**Product**
A snap-together construction kit that a child builds into a small wheeled elephant robot, then programs.

**Who it is for**
- Families and school clubs, age 8 and up, buying from our online shop.
- The first program must be one line: travelling ahead and turning each need only one motor output switched on.

**Goals and targets**
- 20,000 kits a year.
- Ready to run: at most 170 mm long, 90 mm wide, 95 mm high and 200 g with cells.
- 3 V from AA cells (IEC LR6, up to 14.5 x 50.5 mm), about 1 W running, 4 hours a set.
- Travels at 50 to 100 mm/s on desks and smooth floors, without trimming one side against the other.
- Senses a dark line on the floor; two more sensors can be plugged in.

**Handling**
- Built and taken apart by hand, no push above 30 N. Pieces can be reused in other models.
- Cells change without undoing any joint.
- Children pick it up by the trunk, or by the sides with up to 10 N a side. They also hold the wheels while it runs.

**Delivery and returns**
- Ships as loose pieces; working units survive a 0.8 m parcel drop.
- A faulty unit is replaced by post, without soldering.

**Standards**
- EN 71-1 and EN 62115.

**Price**
- Sells at €49; factory cost at most €15.

**Maker**
- A toy firm with a toolroom, moulding presses, a machine shop, sheet-metal work, printing and an assembly line. Suppliers cover castings, electronics, springs, rubber, turned parts, stampings, motors, wood and packaging.

# The design

**What the brief really asks**

The loads are small: 200 g weighs 2 N. Three cases matter more than driving: a child lifting the elephant by its trunk, squeezing its sides with 10 N, and holding a wheel while the motor runs. The pieces must also come apart and go together again as something else, so they need a common grid.

**One motor to go, one to turn**

The usual layout is a driven wheel on each side. It needs both motors for straight travel. If they differ by 5% on a 60 mm track, the path bends to a radius of 60 / 0.05 = 1.2 m. A steered wheel needs an angle to be controlled. Both fail the one-line program.

I put two bare pulleys, 19 mm across, on one rear shaft, 34.2 mm apart. They always turn together. A 40 mm tyre sits 41.6 mm ahead on the centre line, facing forward, so it rolls sideways and swings the nose. Each wheel skids while the other drives, so friction has to be chosen.

I estimate 179 g (1.76 N), centred 12.1 mm ahead of the rear axle. The tyre then carries 1.76 x 12.1 / 41.6 = 0.51 N and the pulleys 1.25 N.

- Ahead: at a friction of 0.3 the pulleys push with 0.37 N. A tyre at 0.5 drags 0.26 N.
- Turning: the tyre gives 0.26 x 41.6 = 10.8 N·mm. The scrubbing pulleys resist with 0.37 x 17.1 = 6.3 N·mm.

The tyre therefore needs a friction between about 0.30 and 0.73. Soft rubber at 0.8 would drag 0.41 N, more than the pulleys push, so the tyre is hard TPU, 95 Shore A.

**A gear motor small enough**

A common hobby gear motor weighs about 30 g. Two would bring the robot to some 211 g, over the limit. I buy a bare flat-sided motor, 10 x 8 x 15 mm, and mould the gearbox round it. The unit is 18 x 35 x 25 mm and about 14 g, and the same one serves both axles.

The motor runs free at 16,500 rpm. Five stages (10:32, three of 11:31, 10:27) give 193:1, so 85 rpm, or 85 mm/s at the pulleys. Four stages would need wheels about 11.5 mm across, and the rivet slots in the case sides leave about 10. The gears fold back and forth between two steel pins 6.3 mm apart, which keeps motor and output axes within 20 mm.

The most the floor can ask is 0.37 x 9.5 = 3.5 N·mm at the rear and 0.26 x 20 = 5.2 N·mm in front, against a rated 20. The shaft runs directly in the polycarbonate case and lid with 0.1 mm of play, which is enough at these loads: 0.6 N on 4.6 x 1.3 mm is 0.1 MPa.

At stall, with 60% efficiency, the motor would put about 0.8 x 193 x 0.6 = 93 N·mm on the wheel. So the output gear is loose on its shaft, and a spring presses it onto six cones. Spring force is 2.6 N/mm x 3.0 mm = 7.8 N. I size the teeth for a slip torque of 60 N·mm. Spring and cone angle alone suggest less, so the real value must be measured.

**Where the big boxes go**

The controller is 48 x 42 x 18 mm. On the roof it would raise the elephant to 97 mm. Lying flat behind the body it would reach 24 mm further back and move weight toward tipping. Standing across the rear it avoids both. The motors stand upright under a deck at 47 mm, and the cells lie side by side above it.

The ears are 3 holes wide and 5 high. Turned on their sides they would make the animal 105 mm wide.

**A grid and a rivet**

A 6 mm pitch suits the bought parts: three pitches hold an AA cell with its walls, and also the gear motor. Plates are 3 mm ABS, or polycarbonate in the trunk, with 4 mm holes, recessed 0.7 mm on both faces so that either side can face out. Outlines are 0.1 mm under the grid, so neighbours do not bind.

Screws need tools. In a one-piece split rivet the same spring force sets both insertion and hold. I use an acetal sleeve with two barbed legs and a captive pin. With the pin lifted the legs close, and the rivet goes in with an estimated 8 N and out with 11. Pushed home, the pin blocks the legs, at an estimated 13 to 25 N. On all but the trunk's four tall rivets the barbs end inside the back recess, so another plate can lie flat over them. The elephant takes 96 sleeves in lengths for two or three plates.

**Moulding nearly everything**

At 20,000 kits the sleeves alone come to 1.9 million a year, which only moulding can supply at this price. Flat plates need plain two-plate moulds. Brackets take slides for their wall holes, and their inner recesses run out to the tip so that the core can draw. Shapes are shared: the 2 x 8 plate makes both rear legs and the ties that join them to the flanks, and the 5 x 7 makes two roof plates and a deck.

Gears, output shafts and rivets are acetal, for low friction and spring. Motor and controller cases are polycarbonate, because of the parcel drop, and so are the trunk's end plate and angles, because children lift by them. Cell contacts are stamped brass, nickel-plated. Motors, pins, screws and connectors are bought.

**Cells, leads and roof**

The roof hinges at the rear and opens to 110 degrees. Two hooks snap into the cell holders' windows. Four two-wire leads end in plugs, with different sizes for cells and motors. Their slack hangs behind the body as a tail. The gear lid grips each motor lead, and ribs grip the cell wires.

Both motors stalled draw 1.2 A and a short circuit far more, so the supply has a 1.1 A resettable fuse, a second fuse between the cells, and a diode against reversed cells.

**Building and repair**

The factory closes the gear motors and controller with screws and solders the cell contacts. The child rivets rear motor, bulkhead and controller together and fits the rear pulleys, then adds the decks with holders, front motor and front wheel. Chest, front legs, head, rear legs, flanks, cells and roof follow, and the plugs go in last. Any unit unplugs and unrivets. The rear motor is the slow one, since the decks and the controller must come off first.

**Check against the brief**

- Size: met; 151 mm long with the cable loops, 81 wide, 83 high, against 170, 90 and 95.
- Mass: met on the estimate of 179 g, against 200.
- Supply and power: met; 3 V x 0.35 A = 1.05 W.
- Four hours: to be tested; it assumes about 1.5 Ah from a cell.
- Speed: met at 3 V with 85 mm/s free and slightly less under load. For 50 mm/s worn cells must still give the motor 3 x 50 / 85 = 1.8 V; to be tested, with a lower reduction if they don't.
- One output per movement, no trimming: met by layout; tyre and pulley friction to be tested on real floors.
- Line sensing: to be tested. Three infrared pairs look down from the controller. They sit at the rear, so nothing looks ahead unless a sensor is plugged in.
- Two more sensors: met, two sockets.
- Pushes under 30 N: to be tested; 25 N estimated at worst. Four rivets stand in the 6.1 mm gap between the cell holders, too narrow for a finger, so the holders must go on after them. Their rear rivets, pushed up from below, must then move 12 mm forward, because the rear motor would leave only 10.5 mm under them.
- Reuse in other models: the common grid fits; the rivets' life over many snaps is to be tested.
- Cell change: met; the roof unhooks and the cells lift out.
- Lifting by the trunk: to be tested. Held level by its lower end, the trunk bears 1.76 x 88.4 = 156 N·mm. Across a pair of holes that would be 156 / 3.3 = 47 MPa, over the strength of ABS, and a jerk can double that. So its end plate and both angles are four holes wide, which takes a plate mould of its own, and polycarbonate, which yields at about 60 MPa but costs more. They see 156 / 6.8 = 23 MPa, or 46 in a child's jerk. The face bracket behind them falls short: ABS and one hole high, it pulls 1.76 x 53.9 / 6 = 16 N, and its web sees up to 8 x 7.5 / 1.58 = 38 MPa before any jerk. It must become two holes high, in polycarbonate.
- Side grip: to be tested. With all 10 N pressed at the flank's rear rivets, a tie one hole wide would see 10 x 6 / 1.58 = 38 MPa at its free hole, close to the strength of ABS. Each tie is therefore a 2 x 8 plate, which sees 10 x 6 / 3.3 = 18 MPa.
- Held wheels: to be tested with the clutch.
- Parcel drop, EN 71-1 and EN 62115: to be tested.
- Replacement by post: met; all soldering lies inside units that unplug.
- Volume: moulding suits 20,000 a year.
- Cost: not costed, so the €15 is open until every piece is priced. One gear motor used twice, shared plates and moulded gears serve it.

Two weak spots come with the layout. The rear motor case clears the floor by only 1.5 mm, so a cable or raised joint stops the robot. It also tips backward at an estimated 14 degrees, or 11 with the roof open. Both stay open: the buyer must name the floor joints and slopes to allow for, and larger pulleys or an axle further back may follow.

design.py (build123d, millimetres) builds the pieces and their assembly, and ends with product, the parts list, where each made piece names the folder of its shop programs. Its other words: bodies: what moves as one, the first standing still; joins: how the copies of a body hold; joints: a tree, each at 0 in the pose drawn; holds_by: the pair that keeps a setting, or hand, or load; stops: copies that meet at the end of a range; couples: gears, screws, belts and cables; followers: pushed along until they touch; rolls: how it runs on the floor; cables: drawn only; order: each copy with the way it comes from, and how far; show: about six seconds of the product at work; along: threaded on before the wire is fixed; limbs: a latch, tab or flap that bends as part of its piece; yearly: how many are made in a year; spec: the ratings, loads, sizes and flows of such a product; drives: what moves each axis. Part 1 of 3:

FILE: design.py
"""Wheeled elephant from a snap-together school kit: perforated plates, push rivets, two gear motors and a controller."""

from collections import namedtuple
from functools import cache
from math import acos, atan, cos, degrees, pi, radians, sin, tan

from build123d import *


# ---------------------------------------------------------------- the kit's grid
PITCH = 6
T = 3  # plate thickness
HOLE = 4
SINK_D, SINK_FLOOR_D, SINK = 5, 4.8, 0.7  # recess round each hole, on both faces
SOCKET_WALL = T - SINK  # wall behind which a rivet's barb opens
EDGE_GAP = 0.1  # outlines are this much under the grid
CORNER = (PITCH - EDGE_GAP) / 2
BEND_CHAMFER = 1
DRAFT = 0.6
LEAD_IN = 0.3
PRESS = 0.08  # interference of moulded press fits

# ---------------------------------------------------------------- rivets
FLANGE_D, SHANK_D = 4.75, 3.9
BARB_D, BARB_LAND, BARB_RAMP, NOSE_D = 4.65, 0.05, 55, 3.8  # with the pin lifted a rivet goes in with 8 N and out with 11
PRELOAD, TIP_SHORT = 0.05, 0.05  # the locked barbs draw the plates together
SLEEVE_BORE, NECK_BORE, NECK_L = 2.3, 2.2, 1  # the legs spring from under the neck
HOOK_GAP, HOOK_Z, CHAMBER_GAP = 1.6, 3.6, 2.5  # between the legs; depths are from the neck's top
PIN_D, SHANK_Z, WAIST_D, KNOB_Z, PIN_END = 2.1, 2.6, 1.3, 5.05, 5.9
PIP, PIP_W, PIP_RAMP = 0.04, 1, 0.45  # two pips on the pin spring the neck oval and click through it with 13 to 25 N
COLLAR_H, COLLAR_NOSE = 1.6, 1.2  # the tall rivets on the trunk
HEAD_D, HEAD_H, HEAD_LIFT, HEAD_NECK_D = 4.9, 0.8, 0.3, 3.4
HEAD_HOLE_D, HEAD_HOLE = 1.2, 1
EYE_D = 6.5

# ---------------------------------------------------------------- wheels
# The tyre is hard TPU, 95 Shore A, with a friction of about 0.5: it drags 0.26 N crosswise, and the pulleys push with 0.37.
TYRE_R, TYRE_W, TYRE_LIP_R, TYRE_LIP, TYRE_STRETCH = 20, 7, 9, 1, 0.2
DISH_R0, DISH_R1, DISH = 12, 16.5, 1.5
NOTCHES, NOTCH_W, NOTCH_DEPTH = 20, 2.4, 1.8
PULLEY_R, GROOVE, GROOVE_R = 9.5, 0.5, 1
PULLEY_BOSS_D, PULLEY_BOSS = 6.8, 2.8
DIMPLE_D, DIMPLE, DIMPLE_R = 1.2, 0.4, 5
CAP_D, CAP_H, CAP_SEAT = 5, 1.1, 1.2
STUB_L, STUB_FLATS, SLIDING = 2.4, 3.6, 0.06  # the shaft's end, which carries and turns the pulley
STEM_W, STEM_T, PRONG_GAP, PRONG_L = 2.4, 1.6, 0.9, 4.4  # the horn pin's fork
BEAD, BEAD_Z, BEAD_ROOM = 0.3, 8.6, 1.4  # its beads click into windows this far from the shaft's middle, and let go at 12 N

# ---------------------------------------------------------------- gear motor: z along its output, y toward its DC motor
CASE_W, CASE_Y0, CASE_Y1, CASE_HALF, CASE_R = 18, -8, 27, 12.5, 1.5
SEAM, CASE_WALL, LID_WALL, RIB = 9.5, 1.4, 1.3, 1.4
CASE_FLOOR, LID_UNDER = CASE_WALL - CASE_HALF, CASE_HALF - LID_WALL
SIDE_ROWS = [-1.5 + k * PITCH for k in (2, 3)]  # at the waists between the gears
SIDE_COLUMNS = {-1: (-PITCH, PITCH), 1: (-PITCH / 2, PITCH / 2)}  # one side takes odd plates, the other even ones
FOOT_HOLE = (SIDE_ROWS[0] - 2 * PITCH, -PITCH)  # y, z on the odd side, behind the output wheel
BARB_ROOM = [(0, 2.4), (0.4, 2.4), (0.75, 2.05), (1.1, 0.8)]  # depth behind the wall and half width of the blind slot that a barb opens in
INNER_WALL_X, INNER_WALL_Y, GEAR_ROOM_R, SLOT_WEB = 3.9, 7, 4.87, 1  # the walls between those slots and the gears
SCREW_SEATS, DOWEL_SEATS = [(6.5, -5.6), (-6.5, 24.6)], [(-6.5, -5.6), (6.5, 24.6)]
SCREW_D, SCREW_L, SCREW_HEAD_D, SCREW_HEAD_H = 1.7, 8, 3.2, 1.4  # thread-forming pan head
SCREW_PILOT, SCREW_CLEAR, SCREW_SINK_D, SCREW_SINK, BOSS_D = 1.5, 2, 3.8, 1.5, 3.6
DOWEL_D, DOWEL_L, CORE_D, CORE_DEPTH = 1.6, 2, 1.7, 5
PRESSURE_ANGLE, SHIFT, ADDENDUM, DEDENDUM, BACKLASH = 20, 0.3, 1, 1.25, 0.06
STAGES = [(0.3, 10, 32), (0.3, 11, 31), (0.3, 11, 31), (0.3, 11, 31), (0.4, 10, 27)]  # module, pinion, wheel; 193:1
CENTRES = [module * (pinion + wheel) / 2 for module, pinion, wheel in STAGES]
PIN_B = CENTRES[4]
PIN_A = PIN_B + CENTRES[3]
MOTOR_Y = PIN_A + CENTRES[0]
# Compound gears: their pin, the foot of the pinion, foot and top of the wheel, top of the hub
GEARS = [(PIN_A, 7.9, 9.8, 11, 11.1), (PIN_B, 5.9, 8.2, 9.4, 9.4), (PIN_A, 2.9, 6.3, 7.7, 7.8), (PIN_B, -2.9, 3.2, 5.7, 5.8)]
GEAR_PIN_D, GEAR_PIN_SEAT, GEAR_BORE, GEAR_HUB_D, END_PLAY = 1.2, 1.22, 1.26, 2.8, 0.1  # with all play taken up, each contact ratio is over 1.1
GEAR_PIN_TOP, GEAR_PIN_L = 11.95, {PIN_A: 14, PIN_B: 20}
MOTOR_D, MOTOR_FLATS, MOTOR_L, MOTOR_FACE, MOTOR_SHAFT_D, MOTOR_SHAFT_OUT = 10, 8, 15, 5.5, 1, 5.4  # M20 can
MOTOR_BOSS_D, MOTOR_BOSS, TAG_X, TAG_Y, TAG_L, TAG_T = 4, 0.5, 2.4, 0.8, 1.3, 0.3
TAG_W, CAPACITOR = 1.2, (4.5, 2, 1.25)  # EIA 1808 chip
CRUSH_X, CRUSH, CRUSH_LAND, CRUSH_ROOT = 2.6, 0.03, (0.4, 0.05), 0.6  # four crush ribs grip the flats of the can from end to end, which keeps its pinion in mesh
PINION_L, PINION_PRESS = 2, 0.03
GATE_R, GATE_ROOM_W, GATE_ROOM = 3, 1.6, 0.25  # the circle of the gears' gate marks, and the lid's relief over it
GATE_PIT_D, GATE_PIT = 1.6, 0.5  # a compound gear's pin gate is sunk, so that its stub stays below the running face
SHAFT_D, SHAFT_SHOULDER, SHAFT_BODY_D, SHAFT_BORE, RUNNING, JOURNAL_PLAY = 4.6, 12.8, 4.8, 1.6, 0.2, 0.1
SHAFT_HALF, GEAR_SEAT_D = SHAFT_SHOULDER + STUB_L, 5
CLUTCH_D, CLUTCH_Z, CLUTCH_T, CLUTCH_CONES, CLUTCH_R = 9, 1.7, 1.2, 6, 3.6
CONE_D, CONE_TIP_D, CONE_H = 1.5, 0.55, 0.4  # 40 degree flanks, which let go when dry too
OUTPUT_W, THRUST_D, THRUST_H, THRUST_BARB_H = 3.9, 8, 2, 0.7
THRUST_Z = CASE_FLOOR + 2 * END_PLAY
CLUTCH_SPRING = dict(wire=0.7, outer=6.8, active_coils=4, free_length=9.7, fitted_length=CLUTCH_Z - OUTPUT_W - THRUST_Z - THRUST_H)  # 8 N
LEAD_SLOT_Y, LEAD_SLOT_FLOOR, LEAD_SLOT_W = 21.4, -10.6, 2.3  # open to the seam, so the motor drops in with its lead on
PINCH_GAP = 0.85  # what a strain relief leaves of a 1 mm wire
HEAD_ROOM_D, HEAD_ROOM_H, HEAD_ROOM_Y = 5.4, 1.2, 6  # for the heads of two rivets behind the case
MOTOR_RPM, WHEEL_RATED, WHEEL_SLIP = 16500, 0.02, 0.06  # N m at the output
REDUCTION = 1
for _, pinion, wheel in STAGES:
    REDUCTION *= wheel / pinion

# ---------------------------------------------------------------- cell holder: y from its front end
CELL_D, CELL_L, NUB_D, NUB_L = 14.3, 50.3, 5.1, 1.2  # IEC LR6; the bay takes 14.5 x 50.5
HOLDER_W, HOLDER_L, HOLDER_END, FRONT_WALL_H, REAR_WALL_H = 17.9, 61, 2.5, 14.5, 19.5
BAY_W, WALL_H, WALL_END_H, WALL_END_L = 14.9, 13.3, 11.5, 5
FRONT_SHOULDER, REAR_SHOULDER, SHOULDER_IN = 3, 5, 4  # the end walls' bevels
SCOOP_R, SCOOP_Z = 8, 5
WINDOW_Y, WINDOW_L, WINDOW_H, WINDOW_R, WINDOW_X = 15.8, 12, 7.3, 2.5, 5.6
LIP_X, LIP_Z, LIP_L, LIP_TOP = 6.65, 13.2, 7, 14  # 13.3 apart, under the thinnest LR6
NOTCH_L, TUNNEL_H, STEP_H = 5, 2.7, 4.2  # leads pass under the rear end
LEAD_NOTCH_W, LEAD_NOTCH_Z = 4, 17
CONTACT_W, CONTACT_H, CONTACT_T, CONTACT_R = 10, 8.8, 0.4, 1
EYELET_D, EYELET_X, EYELET_Z = 1, 3.2, 11.4  # the wire is soldered behind the contact, beside the cell's nub
DUCT_W, DUCT_X, DUCT_FLOOR, GRIP_X, GRIP_W = 1.3, 1.8, 10.4, 6.4, 1.2  # its groove along the end wall, and the rib that grips it
POST_X, POST_OUT, SLOT_H = 3.9, 1.3, 5.5  # the posts that hold a contact and stand 1.5 above it, so that nothing straight lies across two
SPUR, SPUR_Z, SPUR_L = 0.2, 3, 1  # barbs that bite into the slot's ends
CELL_Y, CELL_Z = HOLDER_END + CONTACT_T, T + CELL_D / 2
CELL_SPRING = dict(wire=0.4, outer=4.5, active_coils=3, free_length=8, fitted_length=HOLDER_L - 2 * CELL_Y - CELL_L)

# ---------------------------------------------------------------- controller: seen from behind, z from its front face
BOX_W, BOX_H, BOX_D, BOX_WALL, BOX_R = 48, 42, 18, 1.5, 2
BOX_SEAM = BOX_D - T
LID_INSIDE, LID_THICK_Y = BOX_D - BOX_WALL, 9  # above this line the lid is as thick as a rivet needs
EAR_SLOT_W, EAR_SLOT_Y = 2.4, 15  # room for the barbs of the leg rivets
ROOM_X, ROOM_Y = BOX_W / 2 - SOCKET_WALL - EAR_SLOT_W - BOX_WALL, BOX_H / 2 - BOX_WALL
BAY_X, BAY_Y = BOX_W / 2 - BOX_WALL, EAR_SLOT_Y - BOX_WALL
BOARD_T, BOARD_TOP, BOARD_GAP, BOARD_R = 1, 13, 0.5, 1
BOARD_SCREWS = [(x, y) for x in (-19.2, 19.2) for y in (-10.4, 10.4)]
BOARD_DOWELS, DOWEL_BOSS_D = [(-15, -13.7), (15, -13.7)], 2.8  # they set board and case to the lid
LID_BOSS_D = 5.6
MOTOR_PORTS, CELL_PORTS = [(-8.5, 3), (-8.5, -3)], [(18, 4.2), (18, -4.2)]
DATA_PORTS = [(-10.5, -9.5), (0, -9.5), (10.5, -9.5)]  # sensor, programming, sensor
Connector = namedtuple("Connector", "pins pitch length width height mated")  # mated: its height with the plug in
MOTOR_PLUG, DATA_PLUG = Connector(2, 1.25, 4.25, 3.2, 4.2, 5.7), Connector(4, 1.25, 6.75, 3.2, 4.2, 5.7)  # Molex PicoBlade
CELL_PLUG = Connector(2, 2, 5.9, 4.5, 6, 8)  # JST PH
SOCKET_SKIN, PLUG_SEAT, PLUG_GRIP = 0.45, 1.2, 0.04  # the plugs lock by friction
WELL, WELL_WALL, WELL_X, WELL_FOOT, WELL_STEP = 2.3, 1.2, 15.5, -14.2, (-2, -5.8)  # the lid is sunk round the small plugs, which stand 3 above it
INFRARED, INFRARED_Y, INFRARED_PAIR = (-11.4, 0, 11.4), -17, 2.8  # three emitters, each beside its receiver, look down at the floor
INFRARED_WINDOW = (2.8, 2.2)
BUZZER_AT, MICROPHONE_AT, LAMP_AT, BUTTON_AT = (11.3, 12), (-9, 12), (6, -4), (0, -1)
SOUND_HOLE = 1.5
SWITCH_W, SWITCH_H, SWITCH_BODY_H, SWITCH_TRAVEL, PLUNGER_D, PLUNGER_H = 5.2, 1.5, 1, 0.25, 2, 1
BUTTON_D, BUTTON_RIM_D, BUTTON_PROUD, BUTTON_PLAY = 5.6, 7.4, 2, 0.3
WIRE_D = 1  # 26 AWG, within the plugs' crimp range

# ---------------------------------------------------------------- the build: y = 0 is the front of the front legs
FIRST_ROW = 8


def row(k):
    """Height of the k-th row of holes."""
    return FIRST_ROW + k * PITCH


DECK_Z = row(6) + T
HOLDER_X, HOLDER_Y, HOLDER_Z = 2 * PITCH, 20, DECK_Z + 2 * T
HOLDER_DECK_Y = 39
HOLDER_RIVET_Y = (HOLDER_DECK_Y - 2 * PITCH, HOLDER_DECK_Y + 2 * PITCH)
ROOF_Y, ROOF_Z = 18, HOLDER_Z + 20
SPINE_Y = [ROOF_Y + (k + 0.5) * PITCH for k in range(11)]  # the spine's holes, from the front
HINGE_Y, HINGE_Z, LUG_R = 84.5, ROOF_Z - T, 3.6
HINGE_GAP, LEAF_W, ROOF_OPEN = 0.3, 3 * T, 110
POST_ROWS, POST_DEPTH, POST_FLANGE, HORN_L = (6, 7), 7.5, 2, 7.7
CATCH_W, CATCH_T, CATCH_BARB, CATCH_RAMP, CATCH_NOSE, CATCH_BEND = 4, 1.2, 0.6, 50, 1.4, 5  # two hooks hold the roof shut up to 6 N at its front edge
REST_Y, REST_L = 40, 3  # the leaf's feet
MOUNT_Y = 39
FRONT_MOTOR_Y = MOUNT_Y - CASE_HALF
MOTOR_RIVET_Y = (27, 33)  # the can closes these holes from inside
REAR_AXLE_Y = MOUNT_Y + T + CASE_W / 2
BULKHEAD_Y = REAR_AXLE_Y + CASE_W / 2
BOX_Y, BOX_Z = BULKHEAD_Y + T, row(4)
BOX_BACK = BOX_Y + BOX_D
FLANK_X, FLANK_BRACKET_Y = BOX_W / 2, 1.5 * PITCH
FRONT_LEG_X = 3.5 * PITCH
HOOD_X, HOOD_Y, HOOD_TOP, HOOD_H, HOOD_CHAMFER = 18, -6, row(12.5), 27, 1.8
HOOD_SLOT = 2.2
NECK_X = HOOD_X - T
BACKING_Y = HOOD_Y - 1.5 * PITCH - T
FACE_Y = BACKING_Y - T
TRUNK_Y = FACE_Y - 5 * PITCH
EAR_ARM = 7.5  # from the cheek to the ear's first hole
FRONT_TURN, REAR_TURN = 360 / STAGES[4][2], 14 * 360 / STAGES[4][2]

BASE = (Align.CENTER, Align.CENTER, Align.MIN)
TOP = (Align.CENTER, Align.CENTER, Align.MAX)
SIDES = (1, -1)  # near, far


def span(holes):
    return holes * PITCH - EDGE_GAP


def centred(holes):
    return [(k - (holes - 1) / 2) * PITCH for k in range(holes)]


def lean(height):
    """What a face draws in over that height."""
    return height * tan(radians(DRAFT))


def turned(outline):
    """A closed outline of (radius, z), ready to revolve about z."""
    with BuildSketch(Plane.XZ) as section:
        with BuildLine():
            Polyline(outline, close=True)
        make_face()
    return section.sketch


# ================================================================ plates and brackets
@cache
def rivet_hole(back_recess=True):
    """Cutter for one hole through a plate that lies on z = 0; without the back recess it serves a case's wall or a lug."""
    back = [(HOLE / 2, T - SINK), (SINK_FLOOR_D / 2, T - SINK), (SINK_D / 2, T)] if back_recess else [(HOLE / 2, T)]
    with BuildPart() as cutter:
        revolve(turned([(0, 0), (SINK_D / 2, 0), (SINK_FLOOR_D / 2, SINK), (HOLE / 2, SINK), *back, (0, T)]))
    return cutter.part


@cache
def plate(columns, rows):
    with BuildPart() as part:
        with BuildSketch():
            if rows == 1:
                SlotOverall(span(columns), span(1))
            else:
                RectangleRounded(span(columns), span(rows), CORNER)
        extrude(amount=T)
        with GridLocations(PITCH, PITCH, columns, rows):
            add(rivet_hole(), mode=Mode.SUBTRACT)
    return part.part


def make_strip_7():
    return plate(7, 1)


def make_strip_11():
    return plate(11, 1)


def make_plate_2x2():
    return plate(2, 2)


def make_plate_2x6():
    return plate(6, 2)


def make_plate_2x7():
    return plate(2, 7)


def make_plate_2x8():
    return plate(2, 8)


def make_step_plate():
    """3 x 5 holes less two at one corner."""
    holes = [(x, y) for x in centred(5) for y in centred(3) if x <= 0 or y <= 0]
    with BuildPart() as part:
        with BuildSketch() as outline:
            Rectangle(span(5), span(3))
            with Locations((CORNER, CORNER)):
                Rectangle(span(3), span(2), align=Align.MIN, mode=Mode.SUBTRACT)
            fillet([corner for corner in outline.vertices() if max(abs(corner.X), abs(corner.Y)) > PITCH], CORNER)
        extrude(amount=T)
        with Locations(*holes):
            add(rivet_hole(), mode=Mode.SUBTRACT)
    return part.part


def make_plate_3x5():
    return plate(5, 3)


def make_plate_4x5():
    return plate(4, 5)


def make_plate_4x8():
    return plate(4, 8)


def make_plate_5x7():
    return plate(7, 5)


def make_plate_5x8():
    return plate(8, 5)


def make_plate_5x9():
    return plate(9, 5)


def tongue(width, length, radius=CORNER):
    """An outline that starts square on y = 0 and ends rounded."""
    with BuildSketch() as outline:
        Rectangle(width, length - radius, align=(Align.CENTER, Align.MIN))
        with Locations((0, length - radius)):
            SlotOverall(width, 2 * radius) if width > 2 * radius + EDGE_GAP else Circle(radius)
    return outline.sketch


def upstand(width, height, holes, radius=CORNER, channels=True):
    """A bracket's wall, standing on z = 0 with its outer face on y = 0. Inside, the recesses run out to the tip as channels."""
    inner = Plane((0, T, T), x_dir=(1, 0, 0), z_dir=(0, -cos(radians(DRAFT)), -sin(radians(DRAFT))))
    with BuildPart() as wall:
        extrude(Plane.XZ * tongue(width, height, radius), amount=T, dir=(0, 1, 0))
        with BuildSketch(inner):
            Rectangle(width + 2, height, align=(Align.CENTER, Align.MIN))
        extrude(amount=-1, mode=Mode.SUBTRACT)
        with Locations(*[Plane((x, 0, z), z_dir=(0, 1, 0)) for x, z in holes]):
            add(rivet_hole(False), mode=Mode.SUBTRACT)
        if channels:
            with BuildSketch(inner):
                for x in {x for x, _ in holes}:
                    with Locations((x, min(z for at, z in holes if at == x) - T)):
                        if width > PITCH:
                            Circle(SINK_D / 2)
                            Rectangle(SINK_D, height, align=(Align.CENTER, Align.MIN))
                        else:  # a narrow wall is stepped back over its whole width
                            with Locations((0, -SINK_D / 2)):
                                Rectangle(PITCH, height, align=(Align.CENTER, Align.MIN))
            extrude(amount=SINK, mode=Mode.SUBTRACT)
    return wall.part


def angle(columns, foot_holes, wall_holes, foot_corner=CORNER):
    """An L whose outer corner lies along x; the holes' distances are from that corner."""
    with BuildPart() as part:
        extrude(tongue(span(columns), foot_holes[-1] + CORNER, foot_corner), amount=T)
        add(upstand(span(columns), wall_holes[-1] + CORNER, [(x, z) for x in centred(columns) for z in wall_holes]))
        chamfer(part.edges().filter_by(Axis.X).group_by(Axis.Y)[0].sort_by(Axis.Z)[0], BEND_CHAMFER)
        with Locations(*[(x, y) for x in centred(columns) for y in foot_holes]):
            add(rivet_hole(), mode=Mode.SUBTRACT)
    return part.part


def make_trunk_angle():
    return angle(4, [(1.5 + k) * PITCH for k in range(3)], [PITCH, 2 * PITCH])


def make_motor_mount():
    with BuildPart() as part:
        add(angle(3, [(1.5 + k) * PITCH for k in range(6)], [PITCH, 2 * PITCH], foot_corner=0.5))
        with Locations((0, DECK_Z - TYRE_R)):  # room for the idle end of the front shaft
            Cylinder(SINK_D / 2 + RUNNING, T, align=BASE, mode=Mode.SUBTRACT)
    return part.part


def make_flank_bracket():
    with BuildPart() as part:
        extrude(tongue(span(1), 2 * PITCH + CORNER), amount=T)
        add(upstand(span(2), PITCH + CORNER, [(x, PITCH) for x in centred(2)]))
        with Locations((0, 2 * PITCH)):
            add(rivet_hole(), mode=Mode.SUBTRACT)
    return part.part


def make_ear_bracket():
    return angle(1, [EAR_ARM, EAR_ARM + PITCH], [PITCH])


def stirrup(half, depth, wall, web_holes, corner=BEND_CHAMFER):
    """A U whose web lies on z = 0 and whose walls stand at x = +-half."""
    with BuildPart() as part:
        Box(2 * half, depth, T, align=BASE)
        with Locations(*[Pos(side * half, 0) * Rot(0, 0, side * 90) for side in SIDES]):
            add(wall)
        chamfer(part.edges().filter_by(Axis.Y).group_by(Axis.Z)[0], corner)
        with Locations(*web_holes):
            add(rivet_hole(), mode=Mode.SUBTRACT)
    return part.part


def make_hood():
    cheek_holes = [(x, k * PITCH) for x in centred(3) for k in (1, 2, 3)] + [(0, 4 * PITCH)]
    top_holes = [(x, y) for x in centred(5) for y in centred(3) if y or abs(x) < 2 * PITCH]
    with BuildPart() as part:
        add(stirrup(HOOD_X, span(3), upstand(span(3), HOOD_H, cheek_holes, span(3) / 2, channels=False), top_holes, HOOD_CHAMFER))
        with BuildSketch() as recess:
            with Locations((2 * PITCH, 0)):
                Circle(SINK_D / 2)
                Rectangle(NECK_X - 2 * PITCH, SINK_D, align=(Align.MIN, Align.CENTER))
            mirror(about=Plane.YZ)
        extrude(amount=SINK, mode=Mode.SUBTRACT)
        with Locations(*[(side * (NECK_X - HOOD_SLOT / 2), 0) for side in SIDES]):
            Box(HOOD_SLOT, SINK_D, T, align=BASE, mode=Mode.SUBTRACT)
    return part.part


def make_neck_bracket():
    wall = upstand(span(3), 2 * PITCH - EDGE_GAP / 2, [(x, 1.5 * PITCH) for x in centred(2)])
    return stirrup(NECK_X, span(3), wall, [(x, y) for x in centred(3) for y in centred(3)])


def make_face_bracket():
    wall = upstand(span(1), 1.5 * PITCH + CORNER, [(0, 1.5 * PITCH)])
    return stirrup(NECK_X - T, span(1), wall, [(x, 0) for x in centred(2)])


def make_chest_bracket():
    with BuildPart() as part:
        extrude(tongue(span(3), PITCH + CORNER), amount=T)
        add(upstand(span(5), T + CORNER, [(side * 2 * PITCH, T) for side in SIDES], channels=False))
        with Locations(*[(side * 2 * PITCH, SOCKET_WALL, 0) for side in SIDES]):
            Box(PITCH, SINK, PITCH, align=(Align.CENTER, Align.MIN, Align.MIN), mode=Mode.SUBTRACT)
        with Locations(*[(x, PITCH) for x in centred(3)]):
            add(rivet_hole(), mode=Mode.SUBTRACT)
    return part.part


CATCH_X, WINDOW_EDGE_X = HOLDER_X - HOLDER_W / 2 - EDGE_GAP, HOLDER_X - HOLDER_W / 2 + lean(WINDOW_H)
CATCH_Y, CATCH_Z = HOLDER_Y + HOLDER_L / 2 - WINDOW_Y - HINGE_Y, HOLDER_Z + WINDOW_H - HINGE_Z


def make_hinge_leaf():
    """The beam under the roof; the hinge's axis is x. It ends in a fork, stands on the cell holders with two feet and hooks into their windows."""
    root, inner = LUG_R + HINGE_GAP, (T + EDGE_GAP) / 2
    ramp_foot = CATCH_Z - (CATCH_X + CATCH_BARB - WINDOW_EDGE_X) / tan(radians(CATCH_RAMP))
    ramp_top = CATCH_Z + (WINDOW_EDGE_X - CATCH_X) / tan(radians(CATCH_RAMP))
    tip = ramp_foot - CATCH_NOSE
    with BuildPart() as part:
        with Locations((0, -root)):
            Box(LEAF_W, HINGE_Y - root - SPINE_Y[1] + CORNER, T, align=(Align.CENTER, Align.MAX, Align.MIN))
        for side in SIDES:
            with BuildSketch(Plane.YZ.offset(side * inner)):
                Circle(LUG_R)
                Rectangle(root, T, align=(Align.MAX, Align.MIN))
            extrude(amount=side * (LEAF_W / 2 - inner))
        with BuildSketch(Plane.XZ.offset(-CATCH_Y)):
            Polygon((CATCH_X, 0), (CATCH_X - CATCH_T - lean(-tip), 0), (CATCH_X - CATCH_T, tip), (CATCH_X - LEAD_IN, tip), (CATCH_X + CATCH_BARB, ramp_foot - BARB_LAND),
                    (CATCH_X + CATCH_BARB, ramp_foot), (CATCH_X, ramp_top), align=None)
            mirror(about=Plane.YZ)
        extrude(amount=CATCH_W / 2, both=True)
        with BuildSketch():
            with Locations(*[(side * (LEAF_W - CATCH_T) / 2, REST_Y - HINGE_Y) for side in SIDES]):
                Rectangle(CATCH_T, REST_L)
        extrude(amount=HOLDER_Z + WALL_H - HINGE_Z, taper=DRAFT)
        with Locations(*[Plane((side * LEAF_W / 2, 0, 0), z_dir=(-side, 0, 0)) for side in SIDES]):
            add(rivet_hole(False), mode=Mode.SUBTRACT)
        with Locations(*[(0, y - HINGE_Y) for y in SPINE_Y[1:2] + SPINE_Y[4:-2]]):
            add(rivet_hole(), mode=Mode.SUBTRACT)
    return part.part


def make_hinge_post():
    """A channel on the controller's back, with the lug that stands in the fork; the spine's end comes down on the lug's horn and stops the open roof."""
    root, front, foot = LUG_R + HINGE_GAP, BOX_BACK - HINGE_Y, row(POST_ROWS[0]) - CORNER - HINGE_Z
    back, hanging = front + POST_DEPTH, (Align.CENTER, Align.MAX)
    with BuildPart() as part:
        with BuildSketch(Plane.XZ.offset(-front)) as outline:
            with Locations((0, -root)):
                Rectangle(span(2), -root - foot, align=hanging)
            fillet(outline.vertices().group_by(Axis.Y)[0], CORNER)
        extrude(amount=-POST_DEPTH, taper=DRAFT)
        with BuildSketch(Plane.XZ.offset(-front - T)):
            with Locations((0, -root - T)):
                Rectangle(span(2) - 2 * POST_FLANGE, -foot, align=hanging)
        extrude(amount=-POST_DEPTH, taper=-DRAFT, mode=Mode.SUBTRACT)
        with BuildSketch(Plane.YZ):  # the flanges run out toward the start button
            Polygon((front + T, foot), (back, foot), (back, row(POST_ROWS[-1]) + PITCH - HINGE_Z), (front + T, foot + T), align=None)
        extrude(amount=PITCH, both=True, mode=Mode.SUBTRACT)
        with BuildSketch(Plane.YZ):
            Circle(LUG_R)
            Polygon((front, 0), (front, -root - T / 2), (back, -root - T / 2), (HORN_L, -root), (HORN_L, 0), align=None)
            with Locations(Rot(0, 0, -ROOF_OPEN) * Pos(SPINE_Y[-1] + CORNER - HINGE_Y, LUG_R)):
                Rectangle(PITCH, PITCH, align=(Align.MAX, Align.MIN), mode=Mode.SUBTRACT)
            Circle(HOLE / 2, mode=Mode.SUBTRACT)
        extrude(amount=(T - EDGE_GAP) / 2, both=True)
        with Locations(*[Plane((0, front, row(k) - HINGE_Z), z_dir=(0, 1, 0)) for k in POST_ROWS]):
            add(rivet_hole(), mode=Mode.SUBTRACT)
    return part.part


def make_eye_bush():
    with BuildPart() as part:
        Cylinder(EYE_D / 2, T, align=BASE)
        add(rivet_hole(), mode=Mode.SUBTRACT)
    return part.part


# ================================================================ rivets: z = 0 is the face of the outer plate
def sleeve(plates, collar=0, nose=0):
    """Each leg's barb is a crescent, so that the closed legs make a circle that passes the hole. Hooks inside the legs keep the pin captive."""
    neck, tip, r, offset = (2 - plates) * T, TIP_SHORT - plates * T - nose, SHANK_D / 2, (BARB_D - SHANK_D) / 2
    catch, inner = SINK + PRELOAD - plates * T, NOSE_D / 2 - offset
    crown, hook, land = catch - (BARB_D - HOLE) / 2 / tan(radians(BARB_RAMP)), neck - HOOK_Z, neck - KNOB_Z
    with BuildPart() as barb:
        revolve(turned([(0, tip), (inner, tip), (r, crown - BARB_LAND), (r, crown), (inner, crown + (r - inner) / tan(radians(BARB_RAMP))), (0, catch)]))
    with BuildPart() as part:
        revolve(turned([(0, collar), (FLANGE_D / 2, collar), (FLANGE_D / 2, -SINK), (r, -SINK), (r, crown), (inner, tip), (0, tip)]))
        with Locations(*[(0, side * offset) for side in SIDES]):
            add(barb.part)
        with Locations((0, 0, neck)):
            Cylinder(NECK_BORE / 2, NECK_L, align=TOP, mode=Mode.SUBTRACT)
            if collar > neck:
                Cylinder(SLEEVE_BORE / 2, collar - neck, align=BASE, mode=Mode.SUBTRACT)
        with BuildSketch(Plane.YZ):
            gap = [(PIN_D / 2, tip), (PIN_D / 2, land), (CHAMBER_GAP / 2, land + 0.5), (CHAMBER_GAP / 2, hook), (HOOK_GAP / 2, hook), (HOOK_GAP / 2, hook + 0.2),
                   (SLEEVE_BORE / 2, hook + 0.7), (SLEEVE_BORE / 2, neck - NECK_L)]
            Polygon(*gap, *[(-y, z) for y, z in reversed(gap)], align=None)
        extrude(amount=BARB_D, both=True, mode=Mode.SUBTRACT)
    return part.part


def pin(neck):
    """neck: where the sleeve's neck begins. The pin slides freely; pushed home, its pips click in under the neck and its knob locks the legs.
    Lifted 1.45, the knob lets the legs close and lies under their hooks, so that the head draws the whole rivet out."""
    r, top, crest, shank, knob, tip = PIN_D / 2, HEAD_LIFT + HEAD_H, neck - NECK_L - PIP_RAMP / 2, neck - SHANK_Z, neck - KNOB_Z, neck - PIN_END
    with BuildPart() as pips:
        revolve(turned([(0, crest + PIP_RAMP), (r, crest + PIP_RAMP), (NECK_BORE / 2 + PIP, crest), (r, crest - PIP_RAMP), (0, crest - PIP_RAMP)]))
        Box(PIP_W, HOLE, 6 * T, mode=Mode.INTERSECT)
    with BuildPart() as part:
        revolve(turned([(0, top), (HEAD_D / 2, top), (HEAD_D / 2, HEAD_LIFT), (HEAD_NECK_D / 2, HEAD_LIFT), (HEAD_NECK_D / 2, 0), (r, 0), (r, shank), (WAIST_D / 2, shank - 2 * LEAD_IN),
                        (WAIST_D / 2, knob), (r, knob), (r, tip + 0.4), (r - LEAD_IN, tip), (0, tip)]))
        add(pips.part)
        with Locations((0, 0, top)):
            Hole(HEAD_HOLE_D / 2, HEAD_HOLE)
    return part.part


def make_rivet_sleeve():
    return sleeve(2)


def make_long_sleeve():
    return sleeve(3)


def make_collar_sleeve():
    return sleeve(2, COLLAR_H, COLLAR_NOSE)


def make_rivet_pin():
    return pin(0)


def make_long_pin():
    return pin(-T)


def make_collar_pin():
    return pin(-COLLAR_H)


# ================================================================ wheels: z = 0 is the shoulder of the output shaft, but the middle of the tyre
PULLEY_FACE, PULLEY_MID = PULLEY_BOSS + T, PULLEY_BOSS + T / 2


def make_pulley():
    with BuildPart() as part:
        Cylinder(PULLEY_BOSS_D / 2, PULLEY_BOSS, align=BASE)
        with Locations((0, 0, PULLEY_MID)):
            Cylinder(PULLEY_R, T)
            Torus(PULLEY_R - GROOVE + GROOVE_R, GROOVE_R, mode=Mode.SUBTRACT)
        with PolarLocations(PITCH, 4, start_angle=45):
            with Locations((0, 0, PULLEY_BOSS)):
                add(rivet_hole(), mode=Mode.SUBTRACT)
        with Locations((0, 0, PULLEY_FACE)):
            Cylinder((CAP_D + RUNNING) / 2, CAP_SEAT, align=TOP, mode=Mode.SUBTRACT)
            Box(STEM_W + 2 * (BEAD + EDGE_GAP), STEM_T + EDGE_GAP, PULLEY_FACE, align=TOP, mode=Mode.SUBTRACT)
        with BuildSketch():  # it slides onto the shaft's flats
            Circle((SHAFT_D + SLIDING) / 2)
            Rectangle(2 * SHAFT_D, STUB_FLATS + SLIDING, mode=Mode.INTERSECT)
        extrude(amount=STUB_L, mode=Mode.SUBTRACT)
        with Locations((DIMPLE_R, 0, PULLEY_FACE)):
            Cylinder(DIMPLE_D / 2, DIMPLE, align=TOP, mode=Mode.SUBTRACT)
    return part.part


def make_horn_pin():
    """It only keeps the pulley on: the shaft's flats carry the load and the torque."""
    seat, half, edge = PULLEY_FACE - CAP_SEAT, STEM_W / 2, (STEM_W + EDGE_GAP) / 2
    catch, rise = BEAD_Z - SHAFT_SHOULDER + PRELOAD, 1 / tan(radians(BARB_RAMP))
    crown, tip = catch - BEAD * rise, catch + RUNNING - BEAD_ROOM
    prong = [(half - EDGE_GAP, tip), (edge + BEAD, crown - 2 * BARB_LAND), (edge + BEAD, crown), (half, catch + (edge - half) * rise), (half, seat)]
    with BuildPart() as part:
        with BuildSketch(Plane.XZ):
            Polygon(*prong, *[(-x, z) for x, z in reversed(prong)], align=None)
            with Locations((0, tip)):
                SlotOverall(2 * PRONG_L, PRONG_GAP, rotation=90, mode=Mode.SUBTRACT)
        extrude(amount=STEM_T / 2, both=True)
        with Locations((0, 0, seat)):
            Cylinder(CAP_D / 2, CAP_H, align=BASE)
    return part.part


def make_tyre():
    seat, half = PULLEY_R - TYRE_STRETCH, TYRE_W / 2
    side = [(seat - GROOVE / 2, GROOVE_R / 2), (seat, GROOVE_R), (seat, T / 2), (TYRE_LIP_R, T / 2), (TYRE_LIP_R, T / 2 + TYRE_LIP), (PULLEY_R + TYRE_LIP, half), (DISH_R0, half),
            (DISH_R0 + DISH, half - DISH), (DISH_R1 - DISH, half - DISH), (DISH_R1, half), (TYRE_R - 0.4, half), (TYRE_R, half - 0.4)]
    with BuildPart() as part:
        revolve(turned(side + [(r, -z) for r, z in reversed(side)]))
        for way in SIDES:  # the two shoulders are notched in turn
            with BuildSketch():
                with PolarLocations(TYRE_R, NOTCHES, start_angle=way * 90 / NOTCHES):
                    Rectangle(2 * NOTCH_DEPTH, NOTCH_W)
            extrude(amount=way * half, mode=Mode.SUBTRACT)
    return part.part


# ================================================================ gear motor
def toothed(stage, wheel, facing):
    """Involute outline of a stage's wheel or pinion. Toward its mate (degrees) a pinion shows a tooth and a wheel a gap.
    The first stage stands the other way: the third wheel drops in through the gap of the motor's pinion."""
    module, teeth, shift = STAGES[stage][0], STAGES[stage][2 if wheel else 1], -SHIFT if wheel else SHIFT
    pressure, pitch_r, step = radians(PRESSURE_ANGLE), module * teeth / 2, 2 * pi / teeth
    base, tip, root = pitch_r * cos(pressure), pitch_r + module * (ADDENDUM + shift), pitch_r - module * (DEDENDUM - shift)
    start, gap = max(base, root), wheel if stage else not wheel

    def point(r, middle, side):
        roll = acos(min(base / r, 1))
        half = (pi / 2 + 2 * shift * tan(pressure) - BACKLASH / 2 / module) / teeth + tan(pressure) - pressure - tan(roll) + roll
        return r * cos(middle + side * half), r * sin(middle + side * half)

    with BuildSketch() as outline:
        with BuildLine():
            for k in range(teeth):
                middle = radians(facing) + (k + gap / 2) * step
                for side in SIDES:
                    ThreePointArc(*[point(r, middle, side) for r in (start, (start + tip) / 2, tip)])
                    if root < start:
                        Line(point(root, middle, side), point(start, middle, side))
                Line(point(tip, middle, -1), point(tip, middle, 1))
                Line(point(root, middle, 1), point(root, middle + step, -1))
        make_face()
    return outline.sketch


def mouth(d):
    """Cutter for the lead-in of a hole that starts on z = 0 and runs up."""
    with BuildPart() as cutter:
        Cone(d / 2 + LEAD_IN, d / 2, LEAD_IN, align=BASE)
    return cutter.part


def dowel(length):
    """It hangs from z = 0."""
    with BuildPart() as part:
        Cylinder(DOWEL_D / 2, length, align=TOP)
        chamfer(part.edges().group_by(Axis.Z)[0], LEAD_IN)
    return part.part


def compound_gear(k):
    """Gear k carries the wheel of stage k and the pinion of the next; z = 0 is the pinion's foot."""
    at, foot, wheel_foot, wheel_top, hub_top = GEARS[k]
    before, after = ([MOTOR_Y] + [gear[0] for gear in GEARS])[k], ([gear[0] for gear in GEARS] + [0])[k + 1]
    with BuildPart() as part:
        extrude(toothed(k + 1, False, 90 if after > at else -90), amount=wheel_foot - foot, dir=(0, 0, 1))
        extrude(Pos(0, 0, wheel_foot - foot) * toothed(k, True, 90 if before > at else -90), amount=wheel_top - wheel_foot, dir=(0, 0, 1))
        with Locations((0, 0, wheel_foot - foot)):
            Cylinder(GEAR_HUB_D / 2, hub_top - wheel_foot, align=BASE)
        Cylinder(GEAR_BORE / 2, hub_top - foot, align=BASE, mode=Mode.SUBTRACT)
        add(mouth(GEAR_BORE), mode=Mode.SUBTRACT)
        with Locations((GATE_R, 0, wheel_top - foot)):
            Cylinder(GATE_PIT_D / 2, GATE_PIT, align=TOP, mode=Mode.SUBTRACT)
    return part.part


def make_first_gear():
    return compound_gear(0)


def make_second_gear():
    return compound_gear(1)


def make_third_gear():
    return compound_gear(2)


def make_fourth_gear():
    return compound_gear(3)


def make_motor_pinion():
    with BuildPart() as part:
        extrude(toothed(0, False, -90), amount=PINION_L, dir=(0, 0, 1))
        Cylinder((MOTOR_SHAFT_D - PINION_PRESS) / 2, PINION_L, align=BASE, mode=Mode.SUBTRACT)
    return part.part


def make_output_gear():
    """Loose on the shaft: its dimples ride over the shaft's cones when the wheel is held."""
    with BuildPart() as part:
        extrude(Pos(0, 0, CLUTCH_Z) * toothed(4, True, 90), amount=OUTPUT_W, dir=(0, 0, -1))
        Cylinder((GEAR_SEAT_D + JOURNAL_PLAY) / 2, CASE_HALF, mode=Mode.SUBTRACT)
        with Locations((0, 0, CLUTCH_Z)):
            with PolarLocations(CLUTCH_R, CLUTCH_CONES):
                Cone(CONE_TIP_D / 2, CONE_D / 2, CONE_H, align=TOP, mode=Mode.SUBTRACT)
    return part.part


def shaft_socket():
    """The room for a horn pin's stem, in each end of the shaft."""
    with BuildPart() as cutter:
        for end in SIDES:
            with BuildSketch(Plane((0, 0, end * (BEAD_Z - BEAD_ROOM)), x_dir=(1, 0, 0), z_dir=(0, 0, end))):
                Rectangle(STEM_W + EDGE_GAP, STEM_T + EDGE_GAP)
            extrude(amount=SHAFT_HALF - BEAD_Z + BEAD_ROOM, taper=-DRAFT)
    return cutter.part


def make_output_shaft():
    r, body, seat, barb, shoulder = SHAFT_D / 2, SHAFT_BODY_D / 2, GEAR_SEAT_D / 2, THRUST_Z + THRUST_BARB_H, THRUST_Z + THRUST_H
    back, flange, flat = CLUTCH_Z - OUTPUT_W, CLUTCH_Z + CLUTCH_T, STUB_FLATS / 2
    with BuildPart() as part:
        revolve(turned([(SHAFT_BORE / 2, -SHAFT_HALF), (r - LEAD_IN, -SHAFT_HALF), (r, LEAD_IN - SHAFT_HALF), (r, THRUST_Z), (body, barb), (r, barb), (r, shoulder), (body, shoulder),
                        (body, back - LEAD_IN), (seat, back), (seat, CLUTCH_Z), (CLUTCH_D / 2, CLUTCH_Z), (CLUTCH_D / 2, flange), (r + lean(LID_UNDER - flange), flange), (r, LID_UNDER),
                        (r, SHAFT_HALF - LEAD_IN), (r - LEAD_IN, SHAFT_HALF), (SHAFT_BORE / 2, SHAFT_HALF), (SHAFT_BORE / 2 - lean(SHAFT_HALF), flange - CLUTCH_T / 2)]))
        with BuildSketch(Plane.YZ):
            Polygon((flat, SHAFT_SHOULDER), (SHAFT_D, SHAFT_SHOULDER), (SHAFT_D, SHAFT_HALF), (flat - LEAD_IN, SHAFT_HALF), (flat, SHAFT_HALF - LEAD_IN), align=None)
            mirror(about=Plane.YZ)
            mirror(about=Plane.XZ)
        extrude(amount=SHAFT_D, both=True, mode=Mode.SUBTRACT)
        with Locations((0, 0, CLUTCH_Z)):
            with PolarLocations(CLUTCH_R, CLUTCH_CONES):
                Cone(CONE_TIP_D / 2, CONE_D / 2, CONE_H, align=TOP)
        add(shaft_socket(), mode=Mode.SUBTRACT)
        with Locations(*[(0, 0, end * (BEAD_Z - BEAD_ROOM / 2)) for end in SIDES]):
            Box(2 * SHAFT_D, STEM_T + RUNNING, BEAD_ROOM, mode=Mode.SUBTRACT)
    return part.part


def make_clutch_collar():
    """Pressed over the shaft's barb, which then carries the spring's force."""
    with BuildPart() as part:
        Cylinder(THRUST_D / 2, THRUST_H, align=BASE)
        Cylinder((SHAFT_D - PRESS / 2) / 2, THRUST_H, align=BASE, mode=Mode.SUBTRACT)
        Cylinder((SHAFT_BODY_D + RUNNING) / 2, THRUST_BARB_H, align=BASE, mode=Mode.SUBTRACT)
    return part.part


def coil(spring):
    with BuildPart() as part:
        Cylinder(spring["outer"] / 2, spring["fitted_length"], align=BASE)
        Cylinder(spring["outer"] / 2 - spring["wire"], spring["fitted_length"], align=BASE, mode=Mode.SUBTRACT)
    return part.part


def make_clutch_spring():
    return coil(CLUTCH_SPRING)


CASE_MID, CASE_L = (CASE_Y0 + CASE_Y1) / 2, CASE_Y1 - CASE_Y0
ROOM_W, ROOM_Y0, ROOM_Y1 = CASE_W - 2 * SOCKET_WALL, CASE_Y0 + CASE_WALL, CASE_Y1 - SOCKET_WALL
END_HOLES = [FRONT_MOTOR_Y - y for y in MOTOR_RIVET_Y]


def pilot(engaged):
    """Cutter for a thread-former's cored hole, which goes on past the screw's tip."""
    depth = engaged + 0.7
    with BuildPart() as cutter:
        Cone(SCREW_PILOT / 2 - lean(depth), SCREW_PILOT / 2, depth, align=TOP)
    return cutter.part


def case_sockets():
    """The mouths of the gear case's rivet holes, each looking inward."""
    holes = [(side, y, z) for side in SIDES for y in SIDE_ROWS for z in SIDE_COLUMNS[side]] + [(-1, *FOOT_HOLE)]
    return [Plane((side * CASE_W / 2, y, z), z_dir=(-side, 0, 0)) for side, y, z in holes] + [Plane((0, CASE_Y1, z), z_dir=(0, -1, 0)) for z in END_HOLES]


FOOT_SLOT_TOP = FOOT_HOLE[1] + BARB_ROOM[0][1]


def barb_slots(end):
    """The blind slots behind the side holes, which keep dirt from the gears. end: 1 for those that the lid covers, -1 for those that are open at the back."""
    slots = [(side, y, end * SLOT_WEB / 2) for side in SIDES for y in SIDE_ROWS] + [(-1, FOOT_HOLE[0], FOOT_SLOT_TOP)] * (end < 0)
    outline = [(ROOM_W / 2 - depth, half) for depth, half in BARB_ROOM]
    with BuildPart() as cutter:
        for side, y, floor in slots:
            with BuildSketch(Plane((0, y, floor), x_dir=(side, 0, 0), z_dir=(0, 0, end))):
                Polygon(*outline, *[(x, -half) for x, half in reversed(outline)], align=None)
            extrude(amount=SEAM - floor if end > 0 else floor + CASE_HALF, taper=-DRAFT)
    return cutter.part


def case_room():
    """The gear case's inside, before bosses and ribs."""
    floor, height, motor_r = Plane.XY.offset(CASE_FLOOR), SEAM - CASE_FLOOR, (MOTOR_D + SLIDING) / 2
    with BuildPart() as walls:
        with BuildSketch(floor):
            with Locations((INNER_WALL_X, INNER_WALL_Y)):
                Rectangle(CASE_W / 2, MOTOR_Y - INNER_WALL_Y, align=Align.MIN)
            mirror(about=Plane.YZ)
        extrude(amount=height, taper=DRAFT)
        for y, r in ((PIN_B, GEAR_ROOM_R), (PIN_A, GEAR_ROOM_R), (MOTOR_Y, motor_r)):
            with Locations((0, y, CASE_FLOOR)):
                Cone(r, r + lean(height), height, align=BASE, mode=Mode.SUBTRACT)
        with BuildSketch(floor):
            with Locations((-THRUST_D / 2 - 2 * RUNNING, FOOT_HOLE[0])):
                Rectangle(CASE_W / 2, 2 * (BARB_ROOM[0][1] + SLOT_WEB + RUNNING), align=(Align.MAX, Align.CENTER))
        extrude(amount=CLUTCH_Z - OUTPUT_W - CONE_H - END_PLAY - CASE_FLOOR, taper=DRAFT)
    with BuildPart() as room:
        with BuildSketch(floor):
            with Locations((0, (ROOM_Y0 + ROOM_Y1) / 2)):
                Rectangle(ROOM_W, ROOM_Y1 - ROOM_Y0)
        extrude(amount=height, taper=-DRAFT)
        add(walls.part, mode=Mode.SUBTRACT)
    return room.part


def crush_rib(height):
    """Its narrow land lies on y = 0 and stands upright; its flanks have draft, and its head leads the can in."""
    with BuildPart() as part:
        for z, land in zip((0, height), CRUSH_LAND):
            with BuildSketch(Plane.XY.offset(z)):
                Polygon((-land / 2, 0), (land / 2, 0), ((land + CRUSH_ROOT) / 2, CRUSH_ROOT), (-(land + CRUSH_ROOT) / 2, CRUSH_ROOT), align=None)
        loft()
        split(bisect_by=Plane((0, 0, height - 1), z_dir=(0, 1, -LEAD_IN)))
    return part.part


def make_gear_case():
    floor, motor_back, flat = Plane.XY.offset(CASE_FLOOR), MOTOR_FACE - MOTOR_L, MOTOR_FLATS / 2
    rib_h, rib_y = MOTOR_FACE - END_PLAY - CASE_FLOOR, flat + END_PLAY + RIB / 2
    with BuildPart() as part:
        with BuildSketch(Plane.XY.offset(-CASE_HALF)):
            with Locations((0, CASE_MID)):
                RectangleRounded(CASE_W, CASE_L, CASE_R)
        extrude(amount=CASE_HALF + SEAM)
        add(case_room(), mode=Mode.SUBTRACT)
        with Locations(*[(x, y, CASE_FLOOR) for x, y in SCREW_SEATS + DOWEL_SEATS]):
            Cone(BOSS_D / 2 + lean(SEAM - CASE_FLOOR), BOSS_D / 2, SEAM - CASE_FLOOR, align=BASE)
        for at, foot, *_ in GEARS[2:]:  # the pins' posts
            with Locations((0, at, CASE_FLOOR)):
                Cone(BOSS_D / 2, BOSS_D / 2 - lean(foot - CASE_FLOOR), foot - END_PLAY - CASE_FLOOR, align=BASE)
            with Locations(Plane((0, at, foot - END_PLAY), z_dir=(0, 0, -1))):
                add(mouth(GEAR_PIN_SEAT), mode=Mode.SUBTRACT)
        with BuildSketch(floor):  # walls before and behind the DC motor
            with Locations((CRUSH_X - RIB / 2, MOTOR_Y - rib_y)):
                Rectangle(T + RUNNING, RIB, align=(Align.MIN, Align.CENTER))
            with Locations((BARB_D / 2 - END_PLAY, MOTOR_Y + rib_y)):
                Rectangle(T, RIB, align=(Align.MIN, Align.CENTER))
            mirror(about=Plane.YZ)
        extrude(amount=rib_h, taper=DRAFT)
        with BuildSketch(floor):  # the front ones are tied to the pin's post
            with Locations((0, MOTOR_Y - rib_y - RIB / 4)):
                Rectangle(2 * CRUSH_X, RIB)
        extrude(amount=GEARS[2][1] - 2 * LEAD_IN - CASE_FLOOR, taper=DRAFT)
        with Locations(*[Pos(side * (CRUSH_X + (1 + way) * END_PLAY), MOTOR_Y + way * (flat - CRUSH), CASE_FLOOR) * Rot(0, 0, 90 - way * 90) for side in SIDES for way in SIDES]):
            add(crush_rib(rib_h - END_PLAY))
        with BuildSketch(floor):  # the floor steps in over the rooms for the rivet heads
            with Locations((0, HEAD_ROOM_Y)):
                Rectangle(ROOM_W + RIB, HEAD_ROOM_D + 2 * RIB)
            Circle(THRUST_D / 2 + 2 * RUNNING, mode=Mode.SUBTRACT)
        extrude(amount=HEAD_ROOM_H)
        with BuildSketch(Plane.XY.offset(-CASE_HALF)):
            with Locations(*[(side * CASE_W / 2, HEAD_ROOM_Y) for side in SIDES]):
                SlotCenterToCenter(CASE_W - 2 * PITCH, HEAD_ROOM_D)
        extrude(amount=HEAD_ROOM_H, mode=Mode.SUBTRACT)
        with BuildSketch(floor):  # the ledges that the DC motor stands on
            with Locations(*[(side * CRUSH_X, MOTOR_Y + way * (flat - RIB / 4)) for side in SIDES for way in SIDES]):
                Rectangle(RIB, RIB + RUNNING)
        extrude(amount=motor_back - CASE_FLOOR)
        for end in SIDES:
            add(barb_slots(end), mode=Mode.SUBTRACT)
        with Locations(*case_sockets()):
            add(rivet_hole(False), mode=Mode.SUBTRACT)
        add(lead_slot(), mode=Mode.SUBTRACT)
        with Locations((0, 0, CASE_FLOOR)):
            Cylinder((SHAFT_D + JOURNAL_PLAY) / 2, CASE_WALL, align=TOP, mode=Mode.SUBTRACT)
        for at, length in GEAR_PIN_L.items():
            with Locations((0, at, GEAR_PIN_TOP - length)):
                Cylinder(GEAR_PIN_SEAT / 2, length, align=BASE, mode=Mode.SUBTRACT)
        with Locations(*[(x, y, -CASE_HALF) for x, y in SCREW_SEATS + DOWEL_SEATS]):  # the corner posts are cored from behind
            Cone(CORE_D / 2, CORE_D / 2 - lean(CORE_DEPTH), CORE_DEPTH, align=BASE, mode=Mode.SUBTRACT)
        with Locations(*[(x, y, SEAM) for x, y in SCREW_SEATS]):
            add(pilot(SCREW_L - (CASE_HALF - SCREW_SINK - SEAM)), mode=Mode.SUBTRACT)
        with Locations(*[(x, y, SEAM) for x, y in DOWEL_SEATS]):
            Cylinder((DOWEL_D + SLIDING) / 2, DOWEL_L + 0.5, align=TOP, mode=Mode.SUBTRACT)
    return part.part

def lead_slot():
    with BuildPart() as cutter:
        with BuildSketch(Plane.YZ.offset(-CASE_W / 2)):
            with Locations((LEAD_SLOT_Y, LEAD_SLOT_FLOOR)):
                Trapezoid(LEAD_SLOT_W + 2 * lean(SEAM - LEAD_SLOT_FLOOR), SEAM - LEAD_SLOT_FLOOR, 90 + DRAFT, align=(Align.CENTER, Align.MIN))
        extrude(amount=T, mode=Mode.ADD)
    return cutter.part


def lid_pocket():
    with BuildPart() as pocket:
        with BuildSketch(Plane.XY.offset(SEAM)):
            with Locations((0, CASE_MID)):
                Rectangle(CASE_W - 2 * CASE_WALL, CASE_L - 2 * CASE_WALL)
            with Locations(*SCREW_SEATS):
                Circle(SCREW_SINK_D / 2 + LID_WALL, mode=Mode.SUBTRACT)
            with Locations(*DOWEL_SEATS):
                Circle(BOSS_D / 2, mode=Mode.SUBTRACT)
            with Locations(*[(side * CASE_W / 2, INNER_WALL_Y) for side in SIDES]):  # the rim is wide over the barbs' slots
                Rectangle(CASE_W - 2 * (GEAR_ROOM_R + 2 * RUNNING), CASE_L, align=(Align.CENTER, Align.MIN), mode=Mode.SUBTRACT)
        extrude(amount=LID_UNDER - SEAM)
    return pocket.part


def make_gear_lid():
    under, tongue_l = Plane.XY.offset(LID_UNDER), SEAM - LEAD_SLOT_FLOOR - PINCH_GAP
    with BuildPart() as part:
        with BuildSketch(Plane.XY.offset(SEAM)):
            with Locations((0, CASE_MID)):
                RectangleRounded(CASE_W, CASE_L, CASE_R)
        extrude(amount=CASE_HALF - SEAM)
        add(lid_pocket(), mode=Mode.SUBTRACT)
        with BuildSketch(under):
            with Locations((0, PIN_A)):
                Circle(GATE_R + GATE_ROOM_W / 2)
                Circle(GATE_R - GATE_ROOM_W / 2, mode=Mode.SUBTRACT)
        extrude(amount=GATE_ROOM, mode=Mode.SUBTRACT)
        with BuildSketch(under):  # takes the shaft's end thrust at the clutch flange
            with Locations((0, -(SHAFT_D + RIB) / 2 - 0.4)):
                Rectangle(SHAFT_D, RIB)
        extrude(amount=CLUTCH_Z + CLUTCH_T + END_PLAY - LID_UNDER, taper=DRAFT)
        with BuildSketch(under):  # keeps the second gear down
            with Locations((0, PIN_B - GEAR_BORE / 2 - RIB / 2 - 2 * RUNNING)):
                Rectangle(2 * RIB, RIB)
        extrude(amount=GEARS[1][4] + END_PLAY - LID_UNDER)
        with BuildSketch(under):  # holds the DC motor on its ledges, and shuts the way behind it
            with Locations((0, ROOM_Y1)):
                Rectangle(MOTOR_FLATS, RIB + LEAD_IN, align=(Align.CENTER, Align.MAX))
        extrude(amount=MOTOR_FACE - LID_UNDER, taper=DRAFT)
        with BuildSketch(Plane.XY.offset(SEAM)):  # this tongue fills the lead's slot and grips the lead
            with Locations((-CASE_W / 2, LEAD_SLOT_Y)):
                Rectangle(SOCKET_WALL, LEAD_SLOT_W + 2 * lean(tongue_l) - RUNNING, align=(Align.MIN, Align.CENTER))
        extrude(amount=-tongue_l, taper=DRAFT)
        with Locations(*[(x, y, SEAM) for x, y in DOWEL_SEATS]):
            add(dowel(DOWEL_L))
        with Locations(*[(x, y, CASE_HALF) for x, y in SCREW_SEATS]):
            Cylinder(SCREW_CLEAR / 2, CASE_HALF - SEAM, align=TOP, mode=Mode.SUBTRACT)
        with BuildSketch(Plane.XY.offset(CASE_HALF)):  # the screw heads lie in open corners, below the face that the pulley passes
            with Locations(*[(x + (T if x > 0 else -T), y + (T if y > 0 else -T)) for x, y in SCREW_SEATS]):
                RectangleRounded(SCREW_SINK_D + 2 * T, SCREW_SINK_D + 2 * T, SCREW_SINK_D / 2)
        extrude(amount=-SCREW_SINK, mode=Mode.SUBTRACT)
        with Locations((0, 0, LID_UNDER)):
            Cylinder((SHAFT_D + JOURNAL_PLAY) / 2, LID_WALL, align=BASE, mode=Mode.SUBTRACT)
        with Locations(*[(0, at, LID_UNDER) for at in GEAR_PIN_L]):
            Cylinder(GEAR_PIN_SEAT / 2, GEAR_PIN_TOP + END_PLAY - LID_UNDER, align=BASE, mode=Mode.SUBTRACT)
            add(mouth(GEAR_PIN_SEAT), mode=Mode.SUBTRACT)
            Cylinder(GEAR_BORE / 3, LID_WALL, align=BASE, mode=Mode.SUBTRACT)  # the step keeps the pin in
    return part.part


def make_dc_motor():
    with BuildPart() as part:
        with BuildSketch():
            Circle(MOTOR_D / 2)
            Rectangle(MOTOR_D, MOTOR_FLATS, mode=Mode.INTERSECT)
        extrude(amount=-MOTOR_L)
        Cylinder(MOTOR_BOSS_D / 2, MOTOR_BOSS, align=BASE)
        with Locations(*[(side * TAG_X, TAG_Y, -MOTOR_L) for side in SIDES]):
            Box(TAG_T, TAG_W, TAG_L, align=TOP)
        with Locations((0, 0, 1 - MOTOR_L)):
            Cylinder((MOTOR_SHAFT_D + 0.04) / 2, MOTOR_L, align=BASE, mode=Mode.SUBTRACT)
    return part.part


def make_motor_shaft():
    with BuildPart() as part:
        with Locations((0, 0, MOTOR_SHAFT_OUT)):
            Cylinder(MOTOR_SHAFT_D / 2, MOTOR_SHAFT_OUT + MOTOR_L - 1.05, align=TOP)
    return part.part


def make_motor_capacitor():
    with BuildPart() as part:
        Box(*CAPACITOR, align=(Align.CENTER, Align.MAX, Align.MAX))
    return part.part


def gear_pin(length):
    with BuildPart() as part:
        Cylinder(GEAR_PIN_D / 2, length, align=BASE)
        chamfer(part.edges().filter_by(GeomType.CIRCLE), GEAR_PIN_D / 10)
    return part.part


def make_short_gear_pin():
    return gear_pin(GEAR_PIN_L[PIN_A])


def make_long_gear_pin():
    return gear_pin(GEAR_PIN_L[PIN_B])


def make_case_screw():
    with BuildPart() as part:
        revolve(turned([(0, -SCREW_L), (0.15, -SCREW_L), (SCREW_D / 2, 0.8 * SCREW_D - SCREW_L), (SCREW_D / 2, 0), (SCREW_HEAD_D / 2, 0),
                        (SCREW_HEAD_D / 2, 0.8), (1.1, SCREW_HEAD_H), (0, SCREW_HEAD_H)]))
        with Locations((0, 0, SCREW_HEAD_H)):
            with PolarLocations(0, 2, angular_range=180):
                Box(1.8, 0.4, 0.7, align=TOP, mode=Mode.SUBTRACT)
    return part.part


# ================================================================ cell holder
WINDOWS = [HOLDER_L / 2 + end * WINDOW_Y for end in SIDES]
GRIP_TOP = EYELET_Z + 1.5 * WIRE_D
HOLDER_HOLES = [HOLDER_RIVET_Y[0] - HOLDER_Y + k * PITCH for k in range(8)]
